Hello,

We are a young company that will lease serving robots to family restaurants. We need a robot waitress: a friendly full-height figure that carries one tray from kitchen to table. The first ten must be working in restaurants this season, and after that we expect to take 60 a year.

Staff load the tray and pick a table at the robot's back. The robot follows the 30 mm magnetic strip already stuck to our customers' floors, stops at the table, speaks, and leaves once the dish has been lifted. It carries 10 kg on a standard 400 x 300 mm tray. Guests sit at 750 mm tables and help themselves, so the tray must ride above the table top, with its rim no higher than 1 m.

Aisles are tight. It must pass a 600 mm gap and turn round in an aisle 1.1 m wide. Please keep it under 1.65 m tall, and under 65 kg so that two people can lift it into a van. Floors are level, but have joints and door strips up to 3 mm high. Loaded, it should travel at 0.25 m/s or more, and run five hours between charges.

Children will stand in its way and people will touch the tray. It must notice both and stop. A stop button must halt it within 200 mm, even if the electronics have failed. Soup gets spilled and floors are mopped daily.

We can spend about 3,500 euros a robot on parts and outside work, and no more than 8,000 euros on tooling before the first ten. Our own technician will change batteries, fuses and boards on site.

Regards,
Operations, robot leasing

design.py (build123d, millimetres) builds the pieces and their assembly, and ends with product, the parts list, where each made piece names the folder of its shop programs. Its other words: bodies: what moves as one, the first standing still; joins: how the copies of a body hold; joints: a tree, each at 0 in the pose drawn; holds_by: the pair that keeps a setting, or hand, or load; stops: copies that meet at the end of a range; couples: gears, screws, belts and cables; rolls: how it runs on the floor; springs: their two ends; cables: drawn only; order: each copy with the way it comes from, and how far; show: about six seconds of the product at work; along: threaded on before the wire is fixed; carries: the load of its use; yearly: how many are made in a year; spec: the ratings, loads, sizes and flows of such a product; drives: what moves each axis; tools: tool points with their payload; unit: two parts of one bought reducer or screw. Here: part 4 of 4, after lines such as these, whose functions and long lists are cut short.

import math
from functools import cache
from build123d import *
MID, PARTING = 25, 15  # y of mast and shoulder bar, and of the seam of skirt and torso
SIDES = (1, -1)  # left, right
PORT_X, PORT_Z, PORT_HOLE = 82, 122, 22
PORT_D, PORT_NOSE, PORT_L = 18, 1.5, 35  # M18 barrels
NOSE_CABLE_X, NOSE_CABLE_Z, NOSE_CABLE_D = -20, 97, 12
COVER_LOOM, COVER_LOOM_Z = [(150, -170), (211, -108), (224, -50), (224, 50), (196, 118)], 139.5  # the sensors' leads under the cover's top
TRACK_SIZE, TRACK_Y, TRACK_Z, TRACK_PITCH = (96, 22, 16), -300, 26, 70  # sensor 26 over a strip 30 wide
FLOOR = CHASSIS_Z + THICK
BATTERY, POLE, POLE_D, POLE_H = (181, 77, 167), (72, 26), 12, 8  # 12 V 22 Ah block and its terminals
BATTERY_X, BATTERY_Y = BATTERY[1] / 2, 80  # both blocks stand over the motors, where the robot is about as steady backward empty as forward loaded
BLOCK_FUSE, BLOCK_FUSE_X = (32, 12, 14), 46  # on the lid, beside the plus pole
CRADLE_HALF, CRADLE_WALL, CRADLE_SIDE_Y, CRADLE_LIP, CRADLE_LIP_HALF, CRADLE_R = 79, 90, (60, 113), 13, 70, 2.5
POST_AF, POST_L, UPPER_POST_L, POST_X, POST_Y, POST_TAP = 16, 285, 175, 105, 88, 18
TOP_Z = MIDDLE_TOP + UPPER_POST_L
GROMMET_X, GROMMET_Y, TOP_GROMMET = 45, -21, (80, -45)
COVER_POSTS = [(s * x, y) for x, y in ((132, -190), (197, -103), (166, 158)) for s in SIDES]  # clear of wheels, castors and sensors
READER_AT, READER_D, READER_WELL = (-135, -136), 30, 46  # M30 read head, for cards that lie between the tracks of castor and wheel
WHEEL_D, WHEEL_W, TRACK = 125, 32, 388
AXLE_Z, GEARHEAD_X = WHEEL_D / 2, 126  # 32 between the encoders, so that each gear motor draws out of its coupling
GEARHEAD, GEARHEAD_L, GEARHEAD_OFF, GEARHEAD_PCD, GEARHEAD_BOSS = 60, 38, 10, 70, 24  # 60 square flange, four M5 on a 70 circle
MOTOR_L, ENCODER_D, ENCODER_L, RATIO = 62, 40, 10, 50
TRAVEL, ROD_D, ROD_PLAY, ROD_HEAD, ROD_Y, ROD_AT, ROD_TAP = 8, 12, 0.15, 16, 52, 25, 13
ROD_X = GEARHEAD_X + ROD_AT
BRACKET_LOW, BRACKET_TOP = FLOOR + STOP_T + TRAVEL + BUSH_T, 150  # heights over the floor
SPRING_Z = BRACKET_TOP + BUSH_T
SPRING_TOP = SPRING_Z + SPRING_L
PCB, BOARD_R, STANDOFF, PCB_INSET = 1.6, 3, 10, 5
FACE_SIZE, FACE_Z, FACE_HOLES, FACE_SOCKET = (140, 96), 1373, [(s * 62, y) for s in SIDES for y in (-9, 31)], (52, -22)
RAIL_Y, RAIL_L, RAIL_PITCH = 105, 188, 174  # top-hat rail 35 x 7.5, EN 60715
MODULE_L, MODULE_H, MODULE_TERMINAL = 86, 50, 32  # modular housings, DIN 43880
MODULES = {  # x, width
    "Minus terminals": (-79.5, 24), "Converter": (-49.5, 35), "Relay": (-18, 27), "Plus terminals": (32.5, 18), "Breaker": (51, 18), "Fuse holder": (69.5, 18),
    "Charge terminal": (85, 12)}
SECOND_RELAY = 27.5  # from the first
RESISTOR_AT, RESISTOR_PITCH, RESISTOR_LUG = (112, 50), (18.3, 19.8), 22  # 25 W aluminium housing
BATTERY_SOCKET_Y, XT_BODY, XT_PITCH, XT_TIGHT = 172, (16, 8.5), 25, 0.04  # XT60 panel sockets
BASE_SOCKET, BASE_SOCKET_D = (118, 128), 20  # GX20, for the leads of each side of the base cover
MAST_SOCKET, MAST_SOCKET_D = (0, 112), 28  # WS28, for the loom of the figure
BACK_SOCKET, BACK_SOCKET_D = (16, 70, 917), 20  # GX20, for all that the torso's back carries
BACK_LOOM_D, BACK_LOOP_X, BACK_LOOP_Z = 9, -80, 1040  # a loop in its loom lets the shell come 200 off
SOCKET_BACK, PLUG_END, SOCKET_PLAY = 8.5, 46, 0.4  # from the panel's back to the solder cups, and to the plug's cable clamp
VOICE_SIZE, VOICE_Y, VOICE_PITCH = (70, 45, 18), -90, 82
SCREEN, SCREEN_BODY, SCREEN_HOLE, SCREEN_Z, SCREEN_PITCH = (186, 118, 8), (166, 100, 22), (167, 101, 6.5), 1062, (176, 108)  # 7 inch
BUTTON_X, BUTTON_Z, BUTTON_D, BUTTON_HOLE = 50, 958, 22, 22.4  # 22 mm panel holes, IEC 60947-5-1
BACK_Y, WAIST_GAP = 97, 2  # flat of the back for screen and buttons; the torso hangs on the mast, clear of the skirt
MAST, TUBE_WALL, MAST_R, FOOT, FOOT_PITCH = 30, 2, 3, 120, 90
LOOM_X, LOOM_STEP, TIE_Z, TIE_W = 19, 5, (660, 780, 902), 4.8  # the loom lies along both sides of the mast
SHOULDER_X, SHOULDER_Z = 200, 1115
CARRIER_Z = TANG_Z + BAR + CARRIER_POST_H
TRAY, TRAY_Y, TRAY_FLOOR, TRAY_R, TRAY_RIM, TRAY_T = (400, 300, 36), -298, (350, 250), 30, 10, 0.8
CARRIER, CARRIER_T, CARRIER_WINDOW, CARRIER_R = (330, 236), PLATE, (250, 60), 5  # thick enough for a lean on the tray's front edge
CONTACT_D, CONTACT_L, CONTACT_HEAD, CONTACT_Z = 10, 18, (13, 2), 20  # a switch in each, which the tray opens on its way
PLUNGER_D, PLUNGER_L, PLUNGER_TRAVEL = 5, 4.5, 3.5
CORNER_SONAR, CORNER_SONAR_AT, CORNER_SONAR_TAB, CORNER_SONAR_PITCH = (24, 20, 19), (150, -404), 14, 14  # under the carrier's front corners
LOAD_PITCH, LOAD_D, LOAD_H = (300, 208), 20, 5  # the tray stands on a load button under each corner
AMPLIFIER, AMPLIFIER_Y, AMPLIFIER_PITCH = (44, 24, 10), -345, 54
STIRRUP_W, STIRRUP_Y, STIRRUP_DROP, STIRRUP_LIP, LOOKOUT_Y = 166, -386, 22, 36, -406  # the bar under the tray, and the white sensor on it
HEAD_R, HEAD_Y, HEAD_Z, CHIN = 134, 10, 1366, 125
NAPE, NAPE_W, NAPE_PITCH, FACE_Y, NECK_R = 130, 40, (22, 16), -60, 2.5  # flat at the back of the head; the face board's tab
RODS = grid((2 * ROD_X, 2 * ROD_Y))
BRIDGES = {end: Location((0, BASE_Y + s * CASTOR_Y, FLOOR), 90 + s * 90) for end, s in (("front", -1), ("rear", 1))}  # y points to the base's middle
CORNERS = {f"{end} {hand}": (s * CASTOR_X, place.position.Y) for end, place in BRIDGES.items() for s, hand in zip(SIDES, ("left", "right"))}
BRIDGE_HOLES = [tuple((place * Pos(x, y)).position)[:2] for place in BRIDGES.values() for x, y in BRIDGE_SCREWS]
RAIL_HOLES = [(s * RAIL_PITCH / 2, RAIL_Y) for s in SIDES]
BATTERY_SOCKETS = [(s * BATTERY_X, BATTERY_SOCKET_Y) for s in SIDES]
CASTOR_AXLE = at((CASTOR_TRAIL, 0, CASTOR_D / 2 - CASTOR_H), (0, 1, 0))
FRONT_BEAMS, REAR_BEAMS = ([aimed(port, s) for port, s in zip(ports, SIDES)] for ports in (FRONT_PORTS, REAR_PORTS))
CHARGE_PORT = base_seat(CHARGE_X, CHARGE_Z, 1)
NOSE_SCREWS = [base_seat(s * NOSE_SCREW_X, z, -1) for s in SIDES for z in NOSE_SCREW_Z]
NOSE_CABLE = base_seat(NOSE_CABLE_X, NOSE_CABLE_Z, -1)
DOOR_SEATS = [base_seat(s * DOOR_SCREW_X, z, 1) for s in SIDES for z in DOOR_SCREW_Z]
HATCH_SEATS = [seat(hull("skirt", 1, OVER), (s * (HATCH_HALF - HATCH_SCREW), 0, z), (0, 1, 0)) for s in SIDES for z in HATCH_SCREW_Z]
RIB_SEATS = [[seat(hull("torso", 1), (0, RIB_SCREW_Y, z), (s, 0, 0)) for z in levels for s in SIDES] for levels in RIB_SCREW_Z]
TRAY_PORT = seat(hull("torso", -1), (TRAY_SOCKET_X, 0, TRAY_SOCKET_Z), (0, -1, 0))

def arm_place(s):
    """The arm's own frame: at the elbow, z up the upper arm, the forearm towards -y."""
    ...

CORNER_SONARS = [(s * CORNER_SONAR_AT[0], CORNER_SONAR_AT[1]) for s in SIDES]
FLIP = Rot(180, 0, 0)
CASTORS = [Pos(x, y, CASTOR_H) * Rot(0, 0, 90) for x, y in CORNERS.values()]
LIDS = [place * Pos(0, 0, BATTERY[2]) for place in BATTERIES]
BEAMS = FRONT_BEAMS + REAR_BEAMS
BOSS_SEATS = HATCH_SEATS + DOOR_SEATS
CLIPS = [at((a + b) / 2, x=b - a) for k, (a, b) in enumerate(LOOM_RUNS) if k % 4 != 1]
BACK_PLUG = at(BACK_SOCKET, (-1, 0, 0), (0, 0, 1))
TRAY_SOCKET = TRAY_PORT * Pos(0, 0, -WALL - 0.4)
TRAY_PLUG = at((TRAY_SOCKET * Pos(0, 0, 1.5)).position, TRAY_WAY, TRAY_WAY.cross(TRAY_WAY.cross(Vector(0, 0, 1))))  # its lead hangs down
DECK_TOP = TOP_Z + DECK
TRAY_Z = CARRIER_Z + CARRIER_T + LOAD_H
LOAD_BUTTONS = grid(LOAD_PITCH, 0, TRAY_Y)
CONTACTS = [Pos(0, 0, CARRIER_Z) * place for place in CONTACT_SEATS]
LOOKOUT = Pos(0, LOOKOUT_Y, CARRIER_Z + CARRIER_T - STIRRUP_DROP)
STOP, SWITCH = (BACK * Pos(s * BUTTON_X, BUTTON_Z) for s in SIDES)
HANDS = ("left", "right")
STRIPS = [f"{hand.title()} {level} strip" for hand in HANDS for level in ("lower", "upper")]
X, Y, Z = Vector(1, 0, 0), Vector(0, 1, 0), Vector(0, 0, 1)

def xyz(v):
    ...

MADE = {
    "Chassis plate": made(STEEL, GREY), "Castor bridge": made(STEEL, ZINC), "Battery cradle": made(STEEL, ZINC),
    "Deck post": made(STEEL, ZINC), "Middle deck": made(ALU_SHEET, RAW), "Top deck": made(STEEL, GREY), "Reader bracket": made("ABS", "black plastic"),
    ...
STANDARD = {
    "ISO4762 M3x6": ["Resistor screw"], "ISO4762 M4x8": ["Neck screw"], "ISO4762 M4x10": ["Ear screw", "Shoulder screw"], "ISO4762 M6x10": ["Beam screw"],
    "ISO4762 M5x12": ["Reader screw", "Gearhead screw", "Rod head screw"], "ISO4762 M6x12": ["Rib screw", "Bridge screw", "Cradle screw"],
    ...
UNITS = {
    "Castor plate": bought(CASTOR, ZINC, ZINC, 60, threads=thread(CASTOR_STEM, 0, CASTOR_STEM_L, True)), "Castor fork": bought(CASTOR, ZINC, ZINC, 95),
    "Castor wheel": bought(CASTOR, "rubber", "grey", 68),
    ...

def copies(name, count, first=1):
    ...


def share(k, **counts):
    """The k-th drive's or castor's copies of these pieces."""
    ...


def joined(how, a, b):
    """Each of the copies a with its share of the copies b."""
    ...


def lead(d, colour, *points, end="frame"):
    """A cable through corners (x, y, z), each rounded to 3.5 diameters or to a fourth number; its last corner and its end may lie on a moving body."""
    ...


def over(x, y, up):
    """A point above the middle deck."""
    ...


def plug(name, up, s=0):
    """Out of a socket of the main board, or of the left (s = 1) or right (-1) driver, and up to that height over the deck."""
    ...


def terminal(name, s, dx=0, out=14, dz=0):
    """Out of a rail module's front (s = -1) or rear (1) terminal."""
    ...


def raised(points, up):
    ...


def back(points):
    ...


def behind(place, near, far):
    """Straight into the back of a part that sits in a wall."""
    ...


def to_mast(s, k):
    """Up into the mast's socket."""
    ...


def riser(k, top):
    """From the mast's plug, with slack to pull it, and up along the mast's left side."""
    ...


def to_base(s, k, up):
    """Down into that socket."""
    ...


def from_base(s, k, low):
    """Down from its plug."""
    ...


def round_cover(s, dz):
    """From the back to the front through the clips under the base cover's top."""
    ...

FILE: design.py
def battery_cables(lid, socket):
    """Each block has its own fuse and plug, and is wired and booted on the bench."""
    def on(x, y, up=POLE_H / 2):
        return (lid * Pos(x, y, up)).position

    def into(dx):
        x, y = socket[0] + dx, socket[1]
        aside, level = x + 3 * dx, lid.position.Z + POLE_H / 2
        return [(aside, y + 36, level), (aside, y + 36, level - 30), (x, y + 4, level - 30), (x, y, level), over(x, y, -16)]
    pole, fuse = POLE[0] - POLE_D / 2, [BLOCK_FUSE_X + s * BLOCK_FUSE[0] / 2 for s in SIDES]
    return [lead(3, "red", on(pole, POLE[1]), on(fuse[1] - 14, POLE[1]), on(fuse[1] - 14, 0), on(fuse[1], 0)),
            lead(3, "red", on(fuse[0], 0), on(fuse[0] + 6, 0), *into(-3.6)),
            lead(3, "black", on(-pole, POLE[1]), on(-44, POLE[1]), on(-20, -12), on(fuse[0], -12), *into(3.6))]


def battery_cup(s, pole):
    """Up from the plus (pole = -1) or minus cup of the left or right block's socket."""
    return [over(s * BATTERY_X + pole * 3.6, BATTERY_SOCKET_Y, up) for up in (8, MODULE_TERMINAL)]


def drive_cables(s, hand):
    top, lugs = AXLE_Z + GEARHEAD_OFF, [[over(s * (RESISTOR_AT[0] + k * RESISTOR_LUG), RESISTOR_AT[1], up) for up in (8.5, 44)] for k in SIDES]
    motor, encoder, ahead = s * (GEARHEAD_X - GEARHEAD_L - 25), s * (GEARHEAD_X - GEARHEAD_L - MOTOR_L - ENCODER_L / 2), -48
    outer, inner = ([over(s * (GROMMET_X + k * 5), GROMMET_Y, up) for up in (high, -22)] for k, high in ((1, 50), (-1, 38)))
    return [lead(4, "black", *plug("motor", 50, s), *outer, (s * 105, -40, 205, 30), (motor, ahead, 150, 30), (motor, ahead, top),
                 (motor, 0.5 - GEARHEAD / 2, top), end="carriage"),
            lead(3, "grey", *plug(f"{hand} encoder", 38), *inner, (s * 12, -80, 215, 30), (encoder, ahead + 6, 150, 30), (encoder, ahead + 6, top),
                 (encoder, -ENCODER_D / 2, top), end="carriage"),
            lead(3, "grey", *plug(f"{hand} drive", 36), *back(plug("signal", 36, s))),
            lead(2.5, "red", *terminal("Relay", -1, s * 2, 22, -12), over(s * 60, 34, 64), *back(plug("supply", 64, s))),
            lead(2.5, "black", *terminal("Minus terminals", -1, s * 3 + 3, 16), over(s * 5 - 70, 42, 72),
                 *[(x + 4, y, z) for x, y, z in back(plug("supply", 72, s))]),
            lead(2.5, "blue", *[(x + s * 3, y, z) for x, y, z in plug("motor", 44, s)], *back(lugs[0])),  # the brake circuit
            lead(2.5, "blue", *lugs[1], *back(terminal("Relay", -1, s * 9, 12, 12))),
            lead(2.5, "blue", *terminal("Relay", -1, s * 9, 28, 4), *[(x - s * 3, y, z) for x, y, z in back(plug("motor", 36, s))]),
            lead(4, "blue", *terminal("Relay", 1, s * 8, 22 - s * 4, 12), *back(terminal("Relay", 1, SECOND_RELAY + s * 8, 22 - s * 4, 12))),
            lead(2.5, "red", *terminal("Plus terminals", 1, s * 2 - 3, 14 + s * 3, -12), *back(terminal("Relay", 1, SECOND_RELAY + 8 - s * 2, 14 + s * 3, -12))),
            lead(2.5, "red", *terminal("Relay", 1, SECOND_RELAY + s * 2 - 6, 14 + s * 3, -12), *back(terminal("Relay", 1, 4 - s * 2, 14 + s * 3, -12))),
            lead(3.5, "black", *plug(f"{hand} sonar", 40), over(s * 84, -112, 40), over(s * 90, -60, 60), over(s * 125, 70, 78), *to_base(s, 0, 78)),
            lead(3.5, "black", *from_base(s, 0, COVER_LOOM_Z + 2), *round_cover(s, 2), *behind(FRONT_BEAMS[s < 0], PORT_L + 2.5, 62)),
            lead(3.5, "black", *plug(f"{hand} rear", 84), over(s * 130, 70, 84), *to_base(s, 1, 84)),
            lead(3.5, "black", *from_base(s, 1, PORT_Z), *behind(REAR_BEAMS[s < 0], PORT_L + 2.5, 58))]


def from_back(dy, dz, out):
    """Out of a cup of the socket on the torso's back."""
    return [(x, BACK_SOCKET[1] + dy, BACK_SOCKET[2] + dz) for x in (BACK_SOCKET[0] + SOCKET_BACK, out)]


def guard_cables(s):
    """From the left or right corner sonar and tray switch, under the carrier to the junction in the amplifier."""
    (x, y), low, tail = CORNER_SONARS[s < 0], CARRIER_Z - 7, behind(CONTACTS[s < 0], CONTACT_L, CONTACT_L + 10)
    return [lead(2.5, "black", (x, y + CORNER_SONAR[1] / 2, CARRIER_Z - 12), (x, AMPLIFIER_Y - 9, CARRIER_Z - 12), (s * 45, AMPLIFIER_Y - 9, low),
                 (s * AMPLIFIER[0] / 2, AMPLIFIER_Y - 9, low)),
            lead(2.5, "black", *back(tail), (tail[0].X, tail[0].Y, low), (tail[0].X, TRAY_Y + 60, low), (s * 19, TRAY_Y - 10, low),
                 (s * 19, AMPLIFIER_Y + AMPLIFIER[1] / 2, low))]


def load_cable(x, y):
    """Over the carrier, down through its window and forward to the amplifier."""
    s, top, low = math.copysign(1, x), CARRIER_Z + CARRIER_T + 2, CARRIER_Z - 6
    port = s * (6 if y < TRAY_Y else 14)
    return lead(2, "grey", (x - s * LOAD_D / 2, y, top), (x - s * 40, y, top), (s * (100 if y < TRAY_Y else 60), TRAY_Y + 22, top), (port, TRAY_Y + 14, low),
                (port, AMPLIFIER_Y + AMPLIFIER[1] / 2, low))


TRAY_LEAD = [(TRAY_PLUG * Pos(x, 0, 19)).position for x in (24, 44)]
VOICE_PORTS = [[(s * 20, y, DECK_TOP + 14) for y in (VOICE_Y + VOICE_SIZE[1] / 2, -48)] for s in SIDES]
# Rails: each 12 V block has a 20 A fuse at its plus pole, a boot on both poles and its own plug; the two sockets put the blocks in series.
# 24 V runs from there through the 15 A fuse, the 10 A breaker and the main switch to the plus terminals, in 1.5 mm2.
# From there 24 V, 2.9 A peak to each driver board, through a make contact of each of the two relays in series, and 12 V, 2.5 A from the converter
# to the main board. Each driver switches itself on 25 ms after the contacts have closed, and charges its capacitor at under 1 A.
# The main board passes 12 V through its 2 A fuse to screen, voice module, face board, relay coils, load amplifier and sensors, and makes 5 V, 0.5 A
# for its controller and the encoders. Each motor hangs on its driver, each encoder and sensor on a socket of the main board;
# the thin lead that reads the battery leaves by a 0.5 A fuse terminal.
# Stop circuit: 12 V runs through both switches behind the tray, then through one contact of the stop button to each relay's coil. Either relay alone
# cuts both drives and lays 33 ohm across each motor by a break contact: the loaded robot stops in 0.12 m from its cruise of 0.3 m/s, and at 1 m/s2
# at most from its top speed of 0.39, with no help from the controller. It runs on level floors, and has no holding brake.
# The controller reads a third break contact of each relay. It pulls them in only if both had dropped, on a key of the screen, and no sooner than
# 5 s after a stop. It starts and stops at 0.28 m/s2, reads each drive's current, and drops the relays when a wheel has been held back for 0.3 s.
# The two sonars of the base look straight ahead for legs: the robot slows at 1 m, and brakes 0.3 m before nose or tray would touch.
# The three under the tray fire together and share one output. From 100 ahead of the tray their beams cover its whole width;
# at 300 they reach from 640 to 1010 above the floor, over table tops and seated guests.
# The charger feeds in behind the fuse through a 5 A fuse and a diode, so the socket's pins are dead; its third pin tells the main board not to drive.
# All leads of the base cover end in two plugs, those of the figure in one, and those of the tray and of the torso's back in one each;
# the main switch takes two contacts each way.
# Board plugs are alike only where their pin-outs are: JST XH for 12 V, XA for the stop circuit and the battery's sense lead, PH for encoders and
# drivers' signals, and VH for each driver's supply (two ways) and motor (three).
# Leads with several cores are drawn as one cable, without their board plugs and ring terminals
CABLES = [
    *[cable for lid, socket in zip(LIDS, BATTERY_SOCKETS) for cable in battery_cables(lid, socket)],
    lead(3, "red", *battery_cup(1, -1), *back(battery_cup(-1, 1))),  # link between the blocks
    lead(3, "red", *raised(battery_cup(-1, -1)[:1], 44), *back(terminal("Fuse holder", 1, out=22, dz=12))),
    lead(3, "black", *raised(battery_cup(1, 1)[:1], 38), *back(terminal("Minus terminals", 1, 9, 30, 6))),
    lead(3, "red", *terminal("Fuse holder", -1, 2), *back(terminal("Breaker", -1, -2))),
    lead(3, "red", *raised(terminal("Breaker", 1), 92), *to_mast(1, 0)),
    lead(3, "red", *raised(terminal("Plus terminals", 1, 3), 92), *to_mast(1, 3)),
    lead(2.5, "black", *raised(terminal("Minus terminals", 1, -6, 20), 92), *to_mast(-1, 3)),  # minus of the switch's lamp
    lead(2.5, "red", *terminal("Plus terminals", 1, -3, 18, -4), *back(terminal("Converter", 1, 8, 18, -4))),
    lead(2.5, "black", *terminal("Minus terminals", 1, 3, dz=-12), *back(terminal("Converter", 1, -8, dz=-12))),
    lead(2.5, "green", *terminal("Minus terminals", 1, -9, 12, -12), over(-POST_X, RAIL_Y + MODULE_L / 2 + 12, 12), over(-POST_X, RAIL_Y, 4),
         over(*RAIL_HOLES[1], 4)),  # bonds the frame to minus
    lead(3.5, "grey", *plug("supply", 56), over(MODULES["Converter"][0], 22, 56), *back(terminal("Converter", -1, out=18))),
    *[lead(3.5, "grey", *plug(f"{which} relay", 48), over(MODULES["Relay"][0] + x, 14, 48), *back(terminal("Relay", -1, x, 18, 8)))
      for which, x in (("first", 0), ("second", SECOND_RELAY))],
    lead(2, "yellow", *plug("sense", 42), over(MODULES["Plus terminals"][0], 20, 42), *back(terminal("Plus terminals", -1))),
    lead(2.5, "red", *terminal("Fuse holder", -1, -2, dz=-12), *back(terminal("Charge terminal", -1, 1, dz=-12))),
    lead(2.5, "red", *terminal("Charge terminal", 1), over(108, RAIL_Y + MODULE_L / 2 + 14, MODULE_TERMINAL), *to_base(1, 2, MODULE_TERMINAL)),
    lead(2.5, "black", *raised(terminal("Minus terminals", 1, 3), 62), over(80, 162, 62), *to_base(1, 2.5, 62)),
    lead(2, "yellow", *[(x + 2.5, y, z) for x, y, z in plug("sense", 90)], over(80, 128, 90), *to_base(1, 1.5, 90)),
    lead(5, "black", *from_base(1, 2, COVER_LOOM_Z + 30), (92, 170, PORT_Z), *behind(CHARGE_PORT, 15, 42)),
    *drive_cables(1, "left"), *drive_cables(-1, "right"),
    lead(4, "black", *plug("track", 66), over(-70, -70, 66), over(-136, 70, 66), *to_base(-1, 2, 66)),
    lead(4, "black", *from_base(-1, 2, COVER_LOOM_Z - 2), *round_cover(-1, -2), (-30, -168, 104), *behind(NOSE_CABLE, -14, 50),
         (NOSE_CABLE_X, TRACK_Y, NOSE_CABLE_Z), (NOSE_CABLE_X, TRACK_Y, TRACK_Z + TRACK_SIZE[2])),
    lead(4, "black", *plug("reader", 58), *[over(-GROMMET_X, GROMMET_Y - 6, up) for up in (58, -30)], (-60, READER_AT[1], 220), (*READER_AT, 200),
         (*READER_AT, FLOOR + 56)),
    lead(4, "grey", *plug("voice", 98), over(TOP_GROMMET[0] + 4, TOP_GROMMET[1], 140), (TOP_GROMMET[0] + 4, TOP_GROMMET[1], DECK_TOP + 22),
         *back(VOICE_PORTS[0])),
    lead(3, "black", *VOICE_PORTS[1], (20, -44, DECK_TOP + 30), (TOP_GROMMET[0] - 4, TOP_GROMMET[1], DECK_TOP + 30), over(TOP_GROMMET[0] - 4, TOP_GROMMET[1], 148),
         *to_mast(-1, 4)),
    lead(4, "grey", *plug("face", 106), *to_mast(1, 1)),
    lead(4, "grey", *riser(1, 1000), (48, 50, 1060), (48, 50, 1140), (18, -5, 1190), (18, -5, 1275), (FACE_SOCKET[0], -76, 1310),
         (FACE_SOCKET[0], -86, FACE_Z + FACE_SOCKET[1]), (FACE_SOCKET[0], HEAD_Y + FACE_Y - STANDOFF - PCB - 6, FACE_Z + FACE_SOCKET[1])),
    lead(4, "black", *plug("stop", 114), *to_mast(-1, 2)),
    lead(4, "grey", *plug("screen", 98), *to_mast(-1, 1)),
    lead(BACK_LOOM_D, "black", *[(MAST_SOCKET[0] - 4, MAST_SOCKET[1], z) for z in (TOP_Z + PLUG_END, DECK_TOP + 80)],  # switch, stop, speaker and screen
         (-LOOM_X - 3, MID + MAST, DECK_TOP + 105), *[(-LOOM_X - 1, MID, z) for z in (DECK_TOP + 135, BACK_LOOP_Z)],
         (BACK_LOOP_X - 4, 48, BACK_LOOP_Z), (BACK_LOOP_X, *BACK_SOCKET[1:]), (BACK_PLUG * Pos(0, 0, PLUG_END)).position),
    *[lead(d, colour, *from_back(-3, dz - 2, 44 + dx), (BUTTON_X + dx, 47, BACK_SOCKET[2] + 12), *behind(SWITCH * Pos(-dx, dz), 36, 50))
      for d, colour, dx, dz in ((3, "red", -4, 4), (3, "red", 4, 0), (2.5, "black", 8, -4))],
    lead(3.5, "black", *from_back(2, -5, 62), (62, 46, BACK_SOCKET[2] - 5), (-25, 46, BACK_SOCKET[2]), (-BUTTON_X, 56, BACK_SOCKET[2]), (-BUTTON_X, 56, BUTTON_Z - 19)),
    lead(3, "black", *from_back(4, 4, 35), (35, 76, BUTTON_Z), (20, 76, BUTTON_Z)),
    lead(4, "grey", *from_back(4, -1, 74), (74, 56, SCREEN_Z), (74, BACK_Y - SCREEN_BODY[2], SCREEN_Z)),
    lead(4, "black", *plug("tray", 106), *to_mast(1, 4)),
    lead(4, "black", *riser(4, 810), (60, -30, 825), *behind(TRAY_SOCKET, 10, 45)),
    lead(4, "black", *TRAY_LEAD, (TRAY_LEAD[1].X, -200, TRAY_LEAD[1].Z), (48, AMPLIFIER_Y + 8, CARRIER_Z - 7), (AMPLIFIER[0] / 2, AMPLIFIER_Y + 8, CARRIER_Z - 7)),
    lead(3, "black", (0, AMPLIFIER_Y - AMPLIFIER[1] / 2, CARRIER_Z - 6), (0, -368, CARRIER_Z - 6), (0, -374, LOOKOUT.position.Z - 10.5),
         (0, LOOKOUT_Y + PORT_D / 2, LOOKOUT.position.Z - 10.5)),
    *[load_cable(x, y) for x, y in LOAD_BUTTONS], *guard_cables(1), *guard_cables(-1)]


# ---------------------------------------------------------------- order of assembly
def put(names, way=Z, travel=40, **more):
    return {"put": [names] if isinstance(names, str) else names, "from": xyz(way), "travel": travel, **more}


def each(name, places, travel=25, first=1):
    """Copies that come in one by one, each along the z axis of its place."""
    return [put(f"{name}-{k}", place.z_axis.direction, travel) for k, place in enumerate(places, first)]


def group(name, first, *steps):
    return {"group": name, "steps": [{"put": [first] if isinstance(first, str) else first}, *steps]}


def drive_module(k):
    out, n = X * SIDES[k], k + 1
    bushes, bearings, set_screws = share(k, Guide_bush=4), [share(2 * k + i, Bearing_outer_ring=1, Bearing_inner_ring=1) for i in (0, 1)], share(k, Set_screw=2)
    return [
        group(f"shaft {n}", f"Wheel shaft-{n}", put(bearings[0], -out), put(bearings[1], out, 50)),
        group(f"drive {n}", f"Bearing block-{n}", put(f"@shaft {n}", out, 60), put(f"Circlip-{n}", out), put(f"Coupling-{n}", -out), put(set_screws[1], -Z),
              put(f"Motor bracket-{n}", -out, 80), put(share(k, Block_screw=4), -out), put(bushes[:2], Z), put(bushes[2:], -Z),
              put(share(k, Gearhead=1, Gearhead_shaft=1, Motor=1, Motor_rotor=1, Encoder=1), -out), put(share(k, Gearhead_screw=4), out, 80), put(set_screws[0], -Z))]


def wheel(k):
    out, n = X * SIDES[k], k + 1
    return [group(f"wheel {n}", f"Wheel hub-{n}", put(f"Tyre-{n}", out, 50)),
            put(f"Hub spacer-{n}", out), put(f"Key-{n}", Z), put(f"@wheel {n}", out, 60), put(f"Hub washer-{n}", out), put(f"Hub screw-{n}", out)]

def arm(k):
    n, s = k + 1, SIDES[k]
    up = arm_place(s).z_axis.direction
    return [
        group(f"arm {n}", f"Arm core-{n}", put(f"Arm flange-{n}"), put(f"Hand tang-{n}", -Y, 60), put(f"Dowel-{n}"),
              {"put": [f"Forearm-{n}"], "turn": {"at": [0, -140, SHOULDER_Z], "axis": [-1, 0, 0], "angle": 6},  # it passes the tang with its wrist tipped up
               "path": [[-3 * s, -20, -2], [-7 * s, -210, -46], [0, -90, -10], [0, 0, -50]]},
              put(f"Upper arm-{n}", up, 260), put(f"{HANDS[k].title()} hand-1", -Y, 150)),
        put(f"@arm {n}", -Z, 30), put(share(k, Arm_screw=4)),
        group(f"cap {n}", f"{HANDS[k].title()} shoulder-1", put(share(k, Shoulder_insert=2), -Y, 90)),
        put(f"@cap {n}", Z, 90), put(share(k, Shoulder_screw=2), -Y, 80),
        group(f"lid {n}", f"Shoulder bezel-{n}", put(f"Bezel insert-{n}", -Z), put(f"Shoulder lid-{n}", -Y)), put(f"@lid {n}", -Y), put(f"Bezel screw-{n}", -Z)]


TORSO_SEATS = [place for pair in RIB_SEATS for place in pair]
HOLDERS, SENSORS = copies("Front sensor holder", 2) + copies("Rear sensor holder", 2), copies("Ultrasonic sensor", 2) + copies("Infrared sensor", 2)
# Service: hatch and battery door open the back from the floor to the top deck. Unplugged and unstrapped, each battery lifts over the cradle's lip and
# slides straight out. Fuses, boards and the plugs of base cover and figure are reached there too, and so are the four screws that free the mast.
# In the workshop six screws from below free skirt and base cover; with cradle and wheel off, a gear motor then draws inward and lifts out.
# The torso's back is wired on the bench. Its one plug is mated, or pulled, while the shell stands 200 off.
# The beam's screws are drawn tight once the axle runs freely on its rods, before the wheels go on; the springs' nuts are locked with the wheels on a scale.
ON_RAIL = [*[f"{name}-1" for name in MODULES], "Relay-2"]
ORDER = [
    {"put": ["Chassis plate-1"]},
    *[step for k, end in enumerate(BRIDGES) for step in (
        group(f"{end} castors", f"Castor bridge-{k + 1}", *[put(share(2 * k + i, Castor_plate=1, Castor_fork=1, Castor_wheel=1), -Z, 60) for i in (0, 1)],
              put(share(k, Castor_nut=2))),
        put(f"@{end} castors", Z, 60))],
    put(copies("Bridge screw", len(BRIDGE_HOLES))),
    group("reader", "Reader bracket-1", put("Card reader-1", -Z, 70), put("Reader nut-1", Z, 70)), put("@reader"), put(copies("Reader screw", 2)),
    put(copies("Stop washer", 4)), *drive_module(0), *drive_module(1),
    group("axle", "Axle beam-1", *[step for k, s in enumerate(SIDES) for step in (put(f"@drive {k + 1}", X * s, 130), put(share(k, Beam_screw=2), X * s))]),
    put("@axle", Z, 120),
    *[step for k in range(1, 5) for step in (group(f"rod {k}", f"Guide rod-{k}", put(f"Stop washer-{k + 4}", -Z, 140)), put(f"@rod {k}", Z, 140))],
    put(copies("Rod washer", 4), -Z), put(copies("Rod foot screw", 4), -Z), put(copies("Suspension spring", 4), Z, 170),
    put(copies("Spring nut", 4)), put(copies("Spring nut", 4, 5)), put(copies("Cradle post", 4)), put(copies("Cradle foot screw", 4), -Z),
    group("cradle", "Battery cradle-1", put(copies("End pad", 2), Y)), put("@cradle"), put(copies("Cradle screw", 4)),
    put(copies("Deck post", 4)), put(copies("Post foot screw", 4), -Z), put(copies("Post stud", 4)),
    group("deck", "Middle deck-1", put("Rail-1"), put(copies("Rail screw", 2)), put(copies("Rail nut", 2), -Z), put(copies("Brake resistor", 2)),
          put(copies("Resistor screw", 4)), put(copies("Battery socket", 2)), put(copies("Socket screw", 4)), put(copies("Base socket", 2)),
          put(copies("Base socket nut", 2), -Z)),
    put("@deck"), put(copies("Rod washer", 4, 5)), put(copies("Rod head screw", 4)), *wheel(0), *wheel(1),
    put(copies("Grommet", 2)), put(copies("Standoff", 12)),
    put(["Main board-1", *copies("Driver board", 2)]), put(copies("Board screw", 12)),
    put(ON_RAIL), put(copies("Upper post", 4)), group("top", "Top deck-1", put("Mast socket-1", -Z), put("Mast socket nut-1")), put("@top"),
    put(copies("Post head screw", 4)), put("Grommet-3"), put("Voice module-1"), put(copies("Voice screw", 2)),
    group("mast", "Mast foot-1", put("Mast-1"), put("Mast cap-1")), put("@mast"), put(copies("Mast screw", 4), -Z),
    {"put": copies("Cable tie", len(TIE_Z)), "in_place": "tied"}, put("Mast plug-1"),
    group("nose", "Nose-1", *each("Nose insert", [place * FLIP for place in NOSE_SCREWS]), put(copies("Track insert", 2), -Z), put("Track sensor-1", -Z),
          put(copies("Track screw", 2), -Z)),
    group("apron", "Overskirt front-1", put("Skirt front-1", Y, 300), put([f"{name}-1" for name in STRIPS], Y), put("Waist ring-1", Y, 180)),
    *[group(f"boss {k}", f"Hatch boss-{k}", put(f"Hatch insert-{k}", -place.z_axis.direction)) for k, place in enumerate(BOSS_SEATS, 1)],
    group("bustle", "Overskirt back-1", put("Skirt back-1", -Y, 200), *[put(f"@boss {k}", -place.z_axis.direction) for k, place in enumerate(HATCH_SEATS, 1)]),
    group("hem", "Hem ring-1", put(copies("Hem insert", len(COVER_POSTS)))),
    *[group(f"port {k + 1}", holder, put(f"Sensor nut-{2 * k + 1}", beam.z_axis.direction), put(sensor, -beam.z_axis.direction),
            put(f"Sensor nut-{2 * k + 2}", -beam.z_axis.direction)) for k, (holder, sensor, beam) in enumerate(zip(HOLDERS, SENSORS, BEAMS))],
    group("skirt", "Base cover-1", *[put(f"@port {k}", -beam.z_axis.direction) for k, beam in enumerate(BEAMS, 1)],
          *[put(f"@boss {k}", -place.z_axis.direction) for k, place in enumerate(DOOR_SEATS, len(HATCH_SEATS) + 1)], put(copies("Loom clip", len(CLIPS)), -Z),
          *each("Charge socket", [CHARGE_PORT * FLIP]), *each("Socket nut", [CHARGE_PORT]), put("@nose", -Y),
          *each("Nose screw", [place * FLIP for place in NOSE_SCREWS]),
          put("@hem"), put(copies("Hem stud", len(COVER_POSTS)), -Z), put(copies("Cover post", len(COVER_POSTS)), -Z),
          put("@apron", -Y, 320), put("@bustle", Y, 320)),
    put("@skirt", Z, 1100), put(copies("Cover screw", len(COVER_POSTS)), -Z),
    *[{"put": [f"Base plug-{k}"], "path": [[0, 0, -20], [-s * (BASE_SOCKET[0] - BATTERY_X), 0, 0], [0, 160, 0]]} for k, s in enumerate(SIDES, 1)],
    group("yoke", "Shoulder bar-1", put(["Yoke plate-1", *copies("Shoulder plate", 2)], -Z), put("Neck post-1"), put("Neck cap-1")), put("@yoke"),
    put(copies("Yoke screw", 4)),
    *[group(name, f"{name.capitalize()}-1", put(share(k, Rib_insert=2), Y), *each("Torso insert", RIB_SEATS[k], first=2 * k + 1))
      for k, name in enumerate(("waist rib", "chest rib"))],
    group("chest", "Torso front-1", put("@waist rib", Y, 80), put("@chest rib", Y, 80), *each("Tray socket", [TRAY_PORT * FLIP]),
          *each("Tray socket nut", [TRAY_PORT])),
    put("@chest", -Y, 120), put(copies("Rib screw", 4), Y, 60),
    group("back socket", "Back holder-1", put("Back socket-1", X), put("Back socket nut-1", -X)),
    group("back", "Torso back-1", put(["Touch screen-1", "Screen glass-1"], Y), put(copies("Screen screw", 4), -Y),
          put(["Stop button body-1", "Stop button head-1"], Y), put("Stop button nut-1", -Y),
          put("Stop button contacts-1", -Y), put("Main switch-1", Y, 50), put("Switch nut-1", -Y, 50), put("Speaker-1", -Y), put(copies("Speaker screw", 4), Y),
          put(copies("Speaker nut", 4), -Y), put("@back socket", -Y), put("Back plug-1", -X, 14)),
    put("@back", Y, 100), *each("Torso screw", TORSO_SEATS),
    *arm(0), *arm(1),
    group("carrier", "Tray carrier-1", put(copies("Load button", 4)), put("Tray sensor-1"), put("Tray sensor nut-1", -Z), put("Load amplifier-1", -Z),
          put(copies("Amplifier screw", 2), -Z), put(copies("Corner sonar", 2), -Z), put(copies("Sonar screw", 4), -Z),
          *[put(share(k, Contact_body=1, Contact_plunger=1), -Y, 25) for k in (0, 1)], put(copies("Contact nut", 2), Y, 20)),
    put(copies("Carrier post", 4)), put("@carrier"), put(copies("Carrier screw", 4)), *each("Tray plug", [TRAY_PORT], 12),
    {"put": ["Collar-1"], "path": [[0, 0, 60], [0, MID - HEAD_Y, 0], [0, 0, 100]]},
    group("neck", "Neck plate-1", put(copies("Nape nut", 4), -Y), put(copies("Face standoff", 4), -Y), put(copies("Face nut", 4), Y),
          put("Face board-1", -Y), put(copies("Face screw", 4), -Y)),
    put("@neck"), put(copies("Neck screw", 4)),
    *[group(f"ear {k + 1}", f"Ear-{k + 1}", put(share(k, Ear_insert=2), Y)) for k in (0, 1)],
    group("face", "Head front-1", put("Visor-1", Y, 150), put("@ear 1", X), put("@ear 2", -X)), put("@face", -Y, 160), put(copies("Ear screw", 4), Y),
    put("Head back-1", Y, 160), put(copies("Nape screw", 4), Y),
    *[step for k in (0, 1) for step in (group(f"battery {k + 1}", f"Battery-{k + 1}", put(share(k, Pole_boot=2, Block_fuse=1))),
                                        {"put": [f"@battery {k + 1}"], "path": [[0, 0, CRADLE_LIP], [0, 260, 0]]})],
    {"put": ["Battery strap-1"], "in_place": "threaded"}, put(copies("Battery plug", 2), -Z, 12),
    put("Battery door-1", Y), put("Hatch-1", Y), *each("Hatch screw", BOSS_SEATS), put("Tray-1"), {"put": ["Scarf-1"], "in_place": "tied"}]

product = {
    "name": "Restaurant waitress robot",
    "yearly": 60,
    "pieces": {**{name: {"folder": name.lower().replace(" ", "_"), **piece} for name, piece in MADE.items()},
               **{name: {"bought": size} for size, names in STANDARD.items() for name in names}, **UNITS},
    "bodies": {
        "frame": ["Chassis plate-1"],
        "carriage": ["Axle beam-1", *[copy for k in (0, 1) for copy in share(k, Motor_bracket=1, Beam_screw=2, Guide_bush=4, Bearing_block=1, Block_screw=4,
                                                                             Bearing_outer_ring=2, Circlip=1, Gearhead=1, Motor=1, Encoder=1, Gearhead_screw=4)]],
        **{f"{hand} wheel": share(k, Wheel_shaft=1, Bearing_inner_ring=2, Coupling=1, Set_screw=2, Gearhead_shaft=1, Hub_spacer=1, Key=1, Wheel_hub=1, Tyre=1,
                                  Hub_washer=1, Hub_screw=1) for k, hand in enumerate(HANDS)},
        **{f"{hand} rotor": share(k, Motor_rotor=1) for k, hand in enumerate(HANDS)},
        **{f"{corner} {body}": [f"Castor {piece}-{k}"] for k, corner in enumerate(CORNERS, 1) for body, piece in (("fork", "fork"), ("roller", "wheel"))},
        **{f"{hand} plunger": share(k, Contact_plunger=1) for k, hand in enumerate(HANDS)},
        "stop head": ["Stop button head-1"]},
    # Every screw in metal is set with medium thread locker, which is not listed
    "joins": [
        *joined("press", copies("Guide bush", 8), copies("Motor bracket", 2)), *joined("press", copies("Bearing inner ring", 4), copies("Wheel shaft", 2)),
        *joined("snap", copies("Circlip", 2), copies("Bearing block", 2)),
        *joined("glue", copies("Tyre", 2), copies("Wheel hub", 2)), *joined("glue", copies("Stop washer", 4), ["Chassis plate-1"]),
        *joined("glue", copies("Stop washer", 4, 5), copies("Guide rod", 4)),
        *joined("snap", copies("Grommet", 2), ["Middle deck-1"]), ["Grommet-3", "Top deck-1", "snap"],
        *joined("snap", ON_RAIL, ["Rail-1"]),
        *joined("weld", ["Mast foot-1", "Mast cap-1"], ["Mast-1"]),
        *joined("weld", ["Yoke plate-1", "Shoulder plate-1", "Shoulder plate-2", "Neck post-1"], ["Shoulder bar-1"]), ["Neck cap-1", "Neck post-1", "weld"],
        *joined("weld", copies("Arm flange", 2), copies("Arm core", 2)), *joined("press", copies("Dowel", 2), copies("Arm flange", 2)),
        # TIG plug welds, dressed flush, in the flange's jig, which holds the tang level; its threads and the posts' seats are masked for coating
        *joined("weld", copies("Hand tang", 2), copies("Arm core", 2)),
        *joined("press", copies("Nape nut", 4), ["Neck plate-1"]),
        *joined("press", copies("Battery plug", 2), copies("Battery socket", 2)), *joined("press", copies("Pole boot", 4), copies("Battery", 2)),
        # the knurled inserts are melted in
        *joined("press", copies("Bezel insert", 2), copies("Shoulder bezel", 2)),
        *joined("press", copies("Hem insert", len(COVER_POSTS)), ["Hem ring-1"]), *joined("press", copies("Nose insert", 4) + copies("Track insert", 2), ["Nose-1"]),
        *joined("press", copies("Hatch insert", 10), copies("Hatch boss", 10)),
        *joined("press", copies("Rib insert", 4), ["Waist rib-1", "Chest rib-1"]), *joined("press", copies("Torso insert", 2), ["Waist rib-1"]),
        *joined("press", copies("Torso insert", 4, 3), ["Chest rib-1"]),
        *joined("press", copies("Shoulder insert", 4), ["Left shoulder-1", "Right shoulder-1"]), *joined("press", copies("Ear insert", 4), copies("Ear", 2)),
        *joined("glue", ["Overskirt front-1", "Overskirt back-1"], ["Hem ring-1"]), *joined("glue", ["Skirt front-1", "Overskirt back-1"], ["Overskirt front-1"]),
        *joined("glue", ["Skirt back-1", *copies("Hatch boss", 6)], ["Overskirt back-1"]), ["Skirt back-1", "Skirt front-1", "glue"],
        *[[f"{name}-1", shell, "glue"] for name in STRIPS for shell in ("Skirt front-1", "Skirt back-1" if "upper" in name else "Overskirt back-1")],
        *joined("glue", ["Skirt front-1", "Skirt back-1"], ["Waist ring-1"]),
        *joined("glue", HOLDERS + copies("Hatch boss", 4, 7) + copies("Loom clip", len(CLIPS)), ["Base cover-1"]),
        *joined("glue", ["Waist rib-1", "Chest rib-1"], ["Torso front-1"]), ["Back holder-1", "Torso back-1", "glue"],
        *joined("glue", copies("Upper arm", 2), copies("Forearm", 2)), *joined("glue", ["Left hand-1", "Right hand-1"], copies("Forearm", 2)),
        *joined("glue", ["Left hand-1", "Right hand-1"], copies("Arm core", 2)),
        *joined("glue", copies("Shoulder lid", 2), copies("Shoulder bezel", 2)),
        *joined("glue", ["Visor-1", "Ear-1", "Ear-2"], ["Head front-1"]), ["Screen glass-1", "Touch screen-1", "glue"],
        *joined("glue", copies("End pad", 2), ["Battery cradle-1"]), *joined("glue", copies("Block fuse", 2), copies("Battery", 2)),
        *[["Battery strap-1", copy, "tie"] for copy in ("Battery cradle-1", *copies("Battery", 2))],
        *joined("tie", copies("Cable tie", len(TIE_Z)), ["Mast-1"]),
        *joined("glue", copies("Load button", 4), ["Tray carrier-1"]), *[["Tray-1", button, "rests"] for button in copies("Load button", 4)],
        ["Collar-1", "Torso front-1", "glue"], ["Scarf-1", "Collar-1", "tie"]],
    "joints": [
        {"name": "suspension", "type": "slide", "on": "frame", "moves": "carriage", "at": [ROD_X, ROD_Y, BRACKET_TOP], "axis": [0, 0, 1],
         "range": [-TRAVEL, TRAVEL], "holds_by": "load"},  # the springs press the wheels on the floor, which sets their height
        *[joint for s, hand in zip(SIDES, HANDS) for joint in (
            {"name": f"{hand} wheel", "type": "hinge", "on": "carriage", "moves": f"{hand} wheel", "at": [s * TRACK / 2, 0, AXLE_Z], "axis": [1, 0, 0]},
            {"name": f"{hand} rotor", "type": "hinge", "on": "carriage", "moves": f"{hand} rotor",
             "at": [s * (GEARHEAD_X - GEARHEAD_L), 0, AXLE_Z + GEARHEAD_OFF], "axis": [1, 0, 0]})],
        *[{"name": f"{hand} tray switch", "type": "slide", "on": "frame", "moves": f"{hand} plunger", "at": xyz(place.position), "axis": [0, 1, 0],
           "range": [0, PLUNGER_TRAVEL]} for hand, place in zip(HANDS, CONTACTS)],
        *[joint for corner, place in zip(CORNERS, CASTORS) for joint in (
            {"name": f"{corner} swivel", "type": "hinge", "on": "frame", "moves": f"{corner} fork", "at": xyz(place.position), "axis": [0, 0, 1]},
            {"name": f"{corner} roller", "type": "hinge", "on": f"{corner} fork", "moves": f"{corner} roller", "at": xyz((place * CASTOR_AXLE).position),
             "axis": [1, 0, 0]})],
        {"name": "emergency stop", "type": "slide", "on": "frame", "moves": "stop head", "at": xyz(STOP.position), "axis": [0, -1, 0], "range": [0, 5]}],
    "stops": [{"joint": "suspension", "at": -TRAVEL, "between": ["Guide bush-3", "Stop washer-1"]},
              {"joint": "suspension", "at": TRAVEL, "between": ["Guide bush-1", "Stop washer-5"]}],
    "couples": [{"follows": f"{hand} rotor", "drive": f"{hand} wheel", "ratio": RATIO, "between": [f"Motor rotor-{k + 1}", f"Gearhead shaft-{k + 1}"], "unit": True}
                for k, hand in enumerate(HANDS)],
    "springs": [{"copy": f"Suspension spring-{k + 1}", "from": ["carriage", [x, y, SPRING_Z]], "to": ["frame", [x, y, SPRING_TOP]]} for k, (x, y) in enumerate(RODS)],
    "rolls": {"along": [0, -1, 0], "wheels": [["left wheel", "Tyre-1"], ["right wheel", "Tyre-2"],
                                              *[[f"{corner} roller", f"Castor wheel-{k}"] for k, corner in enumerate(CORNERS, 1)]]},
    "drives": [{"joint": f"{hand} wheel", "by": [f"Motor-{k + 1}", f"Motor rotor-{k + 1}"], "rated": 2.9, "peak": 5.5, "speed": 360, "brake": False}
               for k, hand in enumerate(HANDS)],
    "tools": [{"on": "Tray-1", "at": [0, TRAY_Y, TRAY_Z + TRAY_T], "payload_kg": 10}],
    "carries": [{"on": ["Tray-1"], "newtons": 98}],
    "cables": CABLES,
    "order": ORDER,
    "show": [{"light": True, "seconds": 0.5}, {"move": {"roll": 600}, "seconds": 2.5}, {"move": {"suspension": 6}, "seconds": 0.3},
             {"move": {"suspension": 0}, "seconds": 0.3},
             {"move": {f"{corner} swivel": 180 for corner in CORNERS}, "seconds": 0.8}, {"move": {"roll": 0}, "seconds": 2.5}],
    "spec": {"size": [512, 716, 1500], "grams": 54000, "volts": 24, "watts": 60, "run_hours": 5},  # the mass is an estimate
}
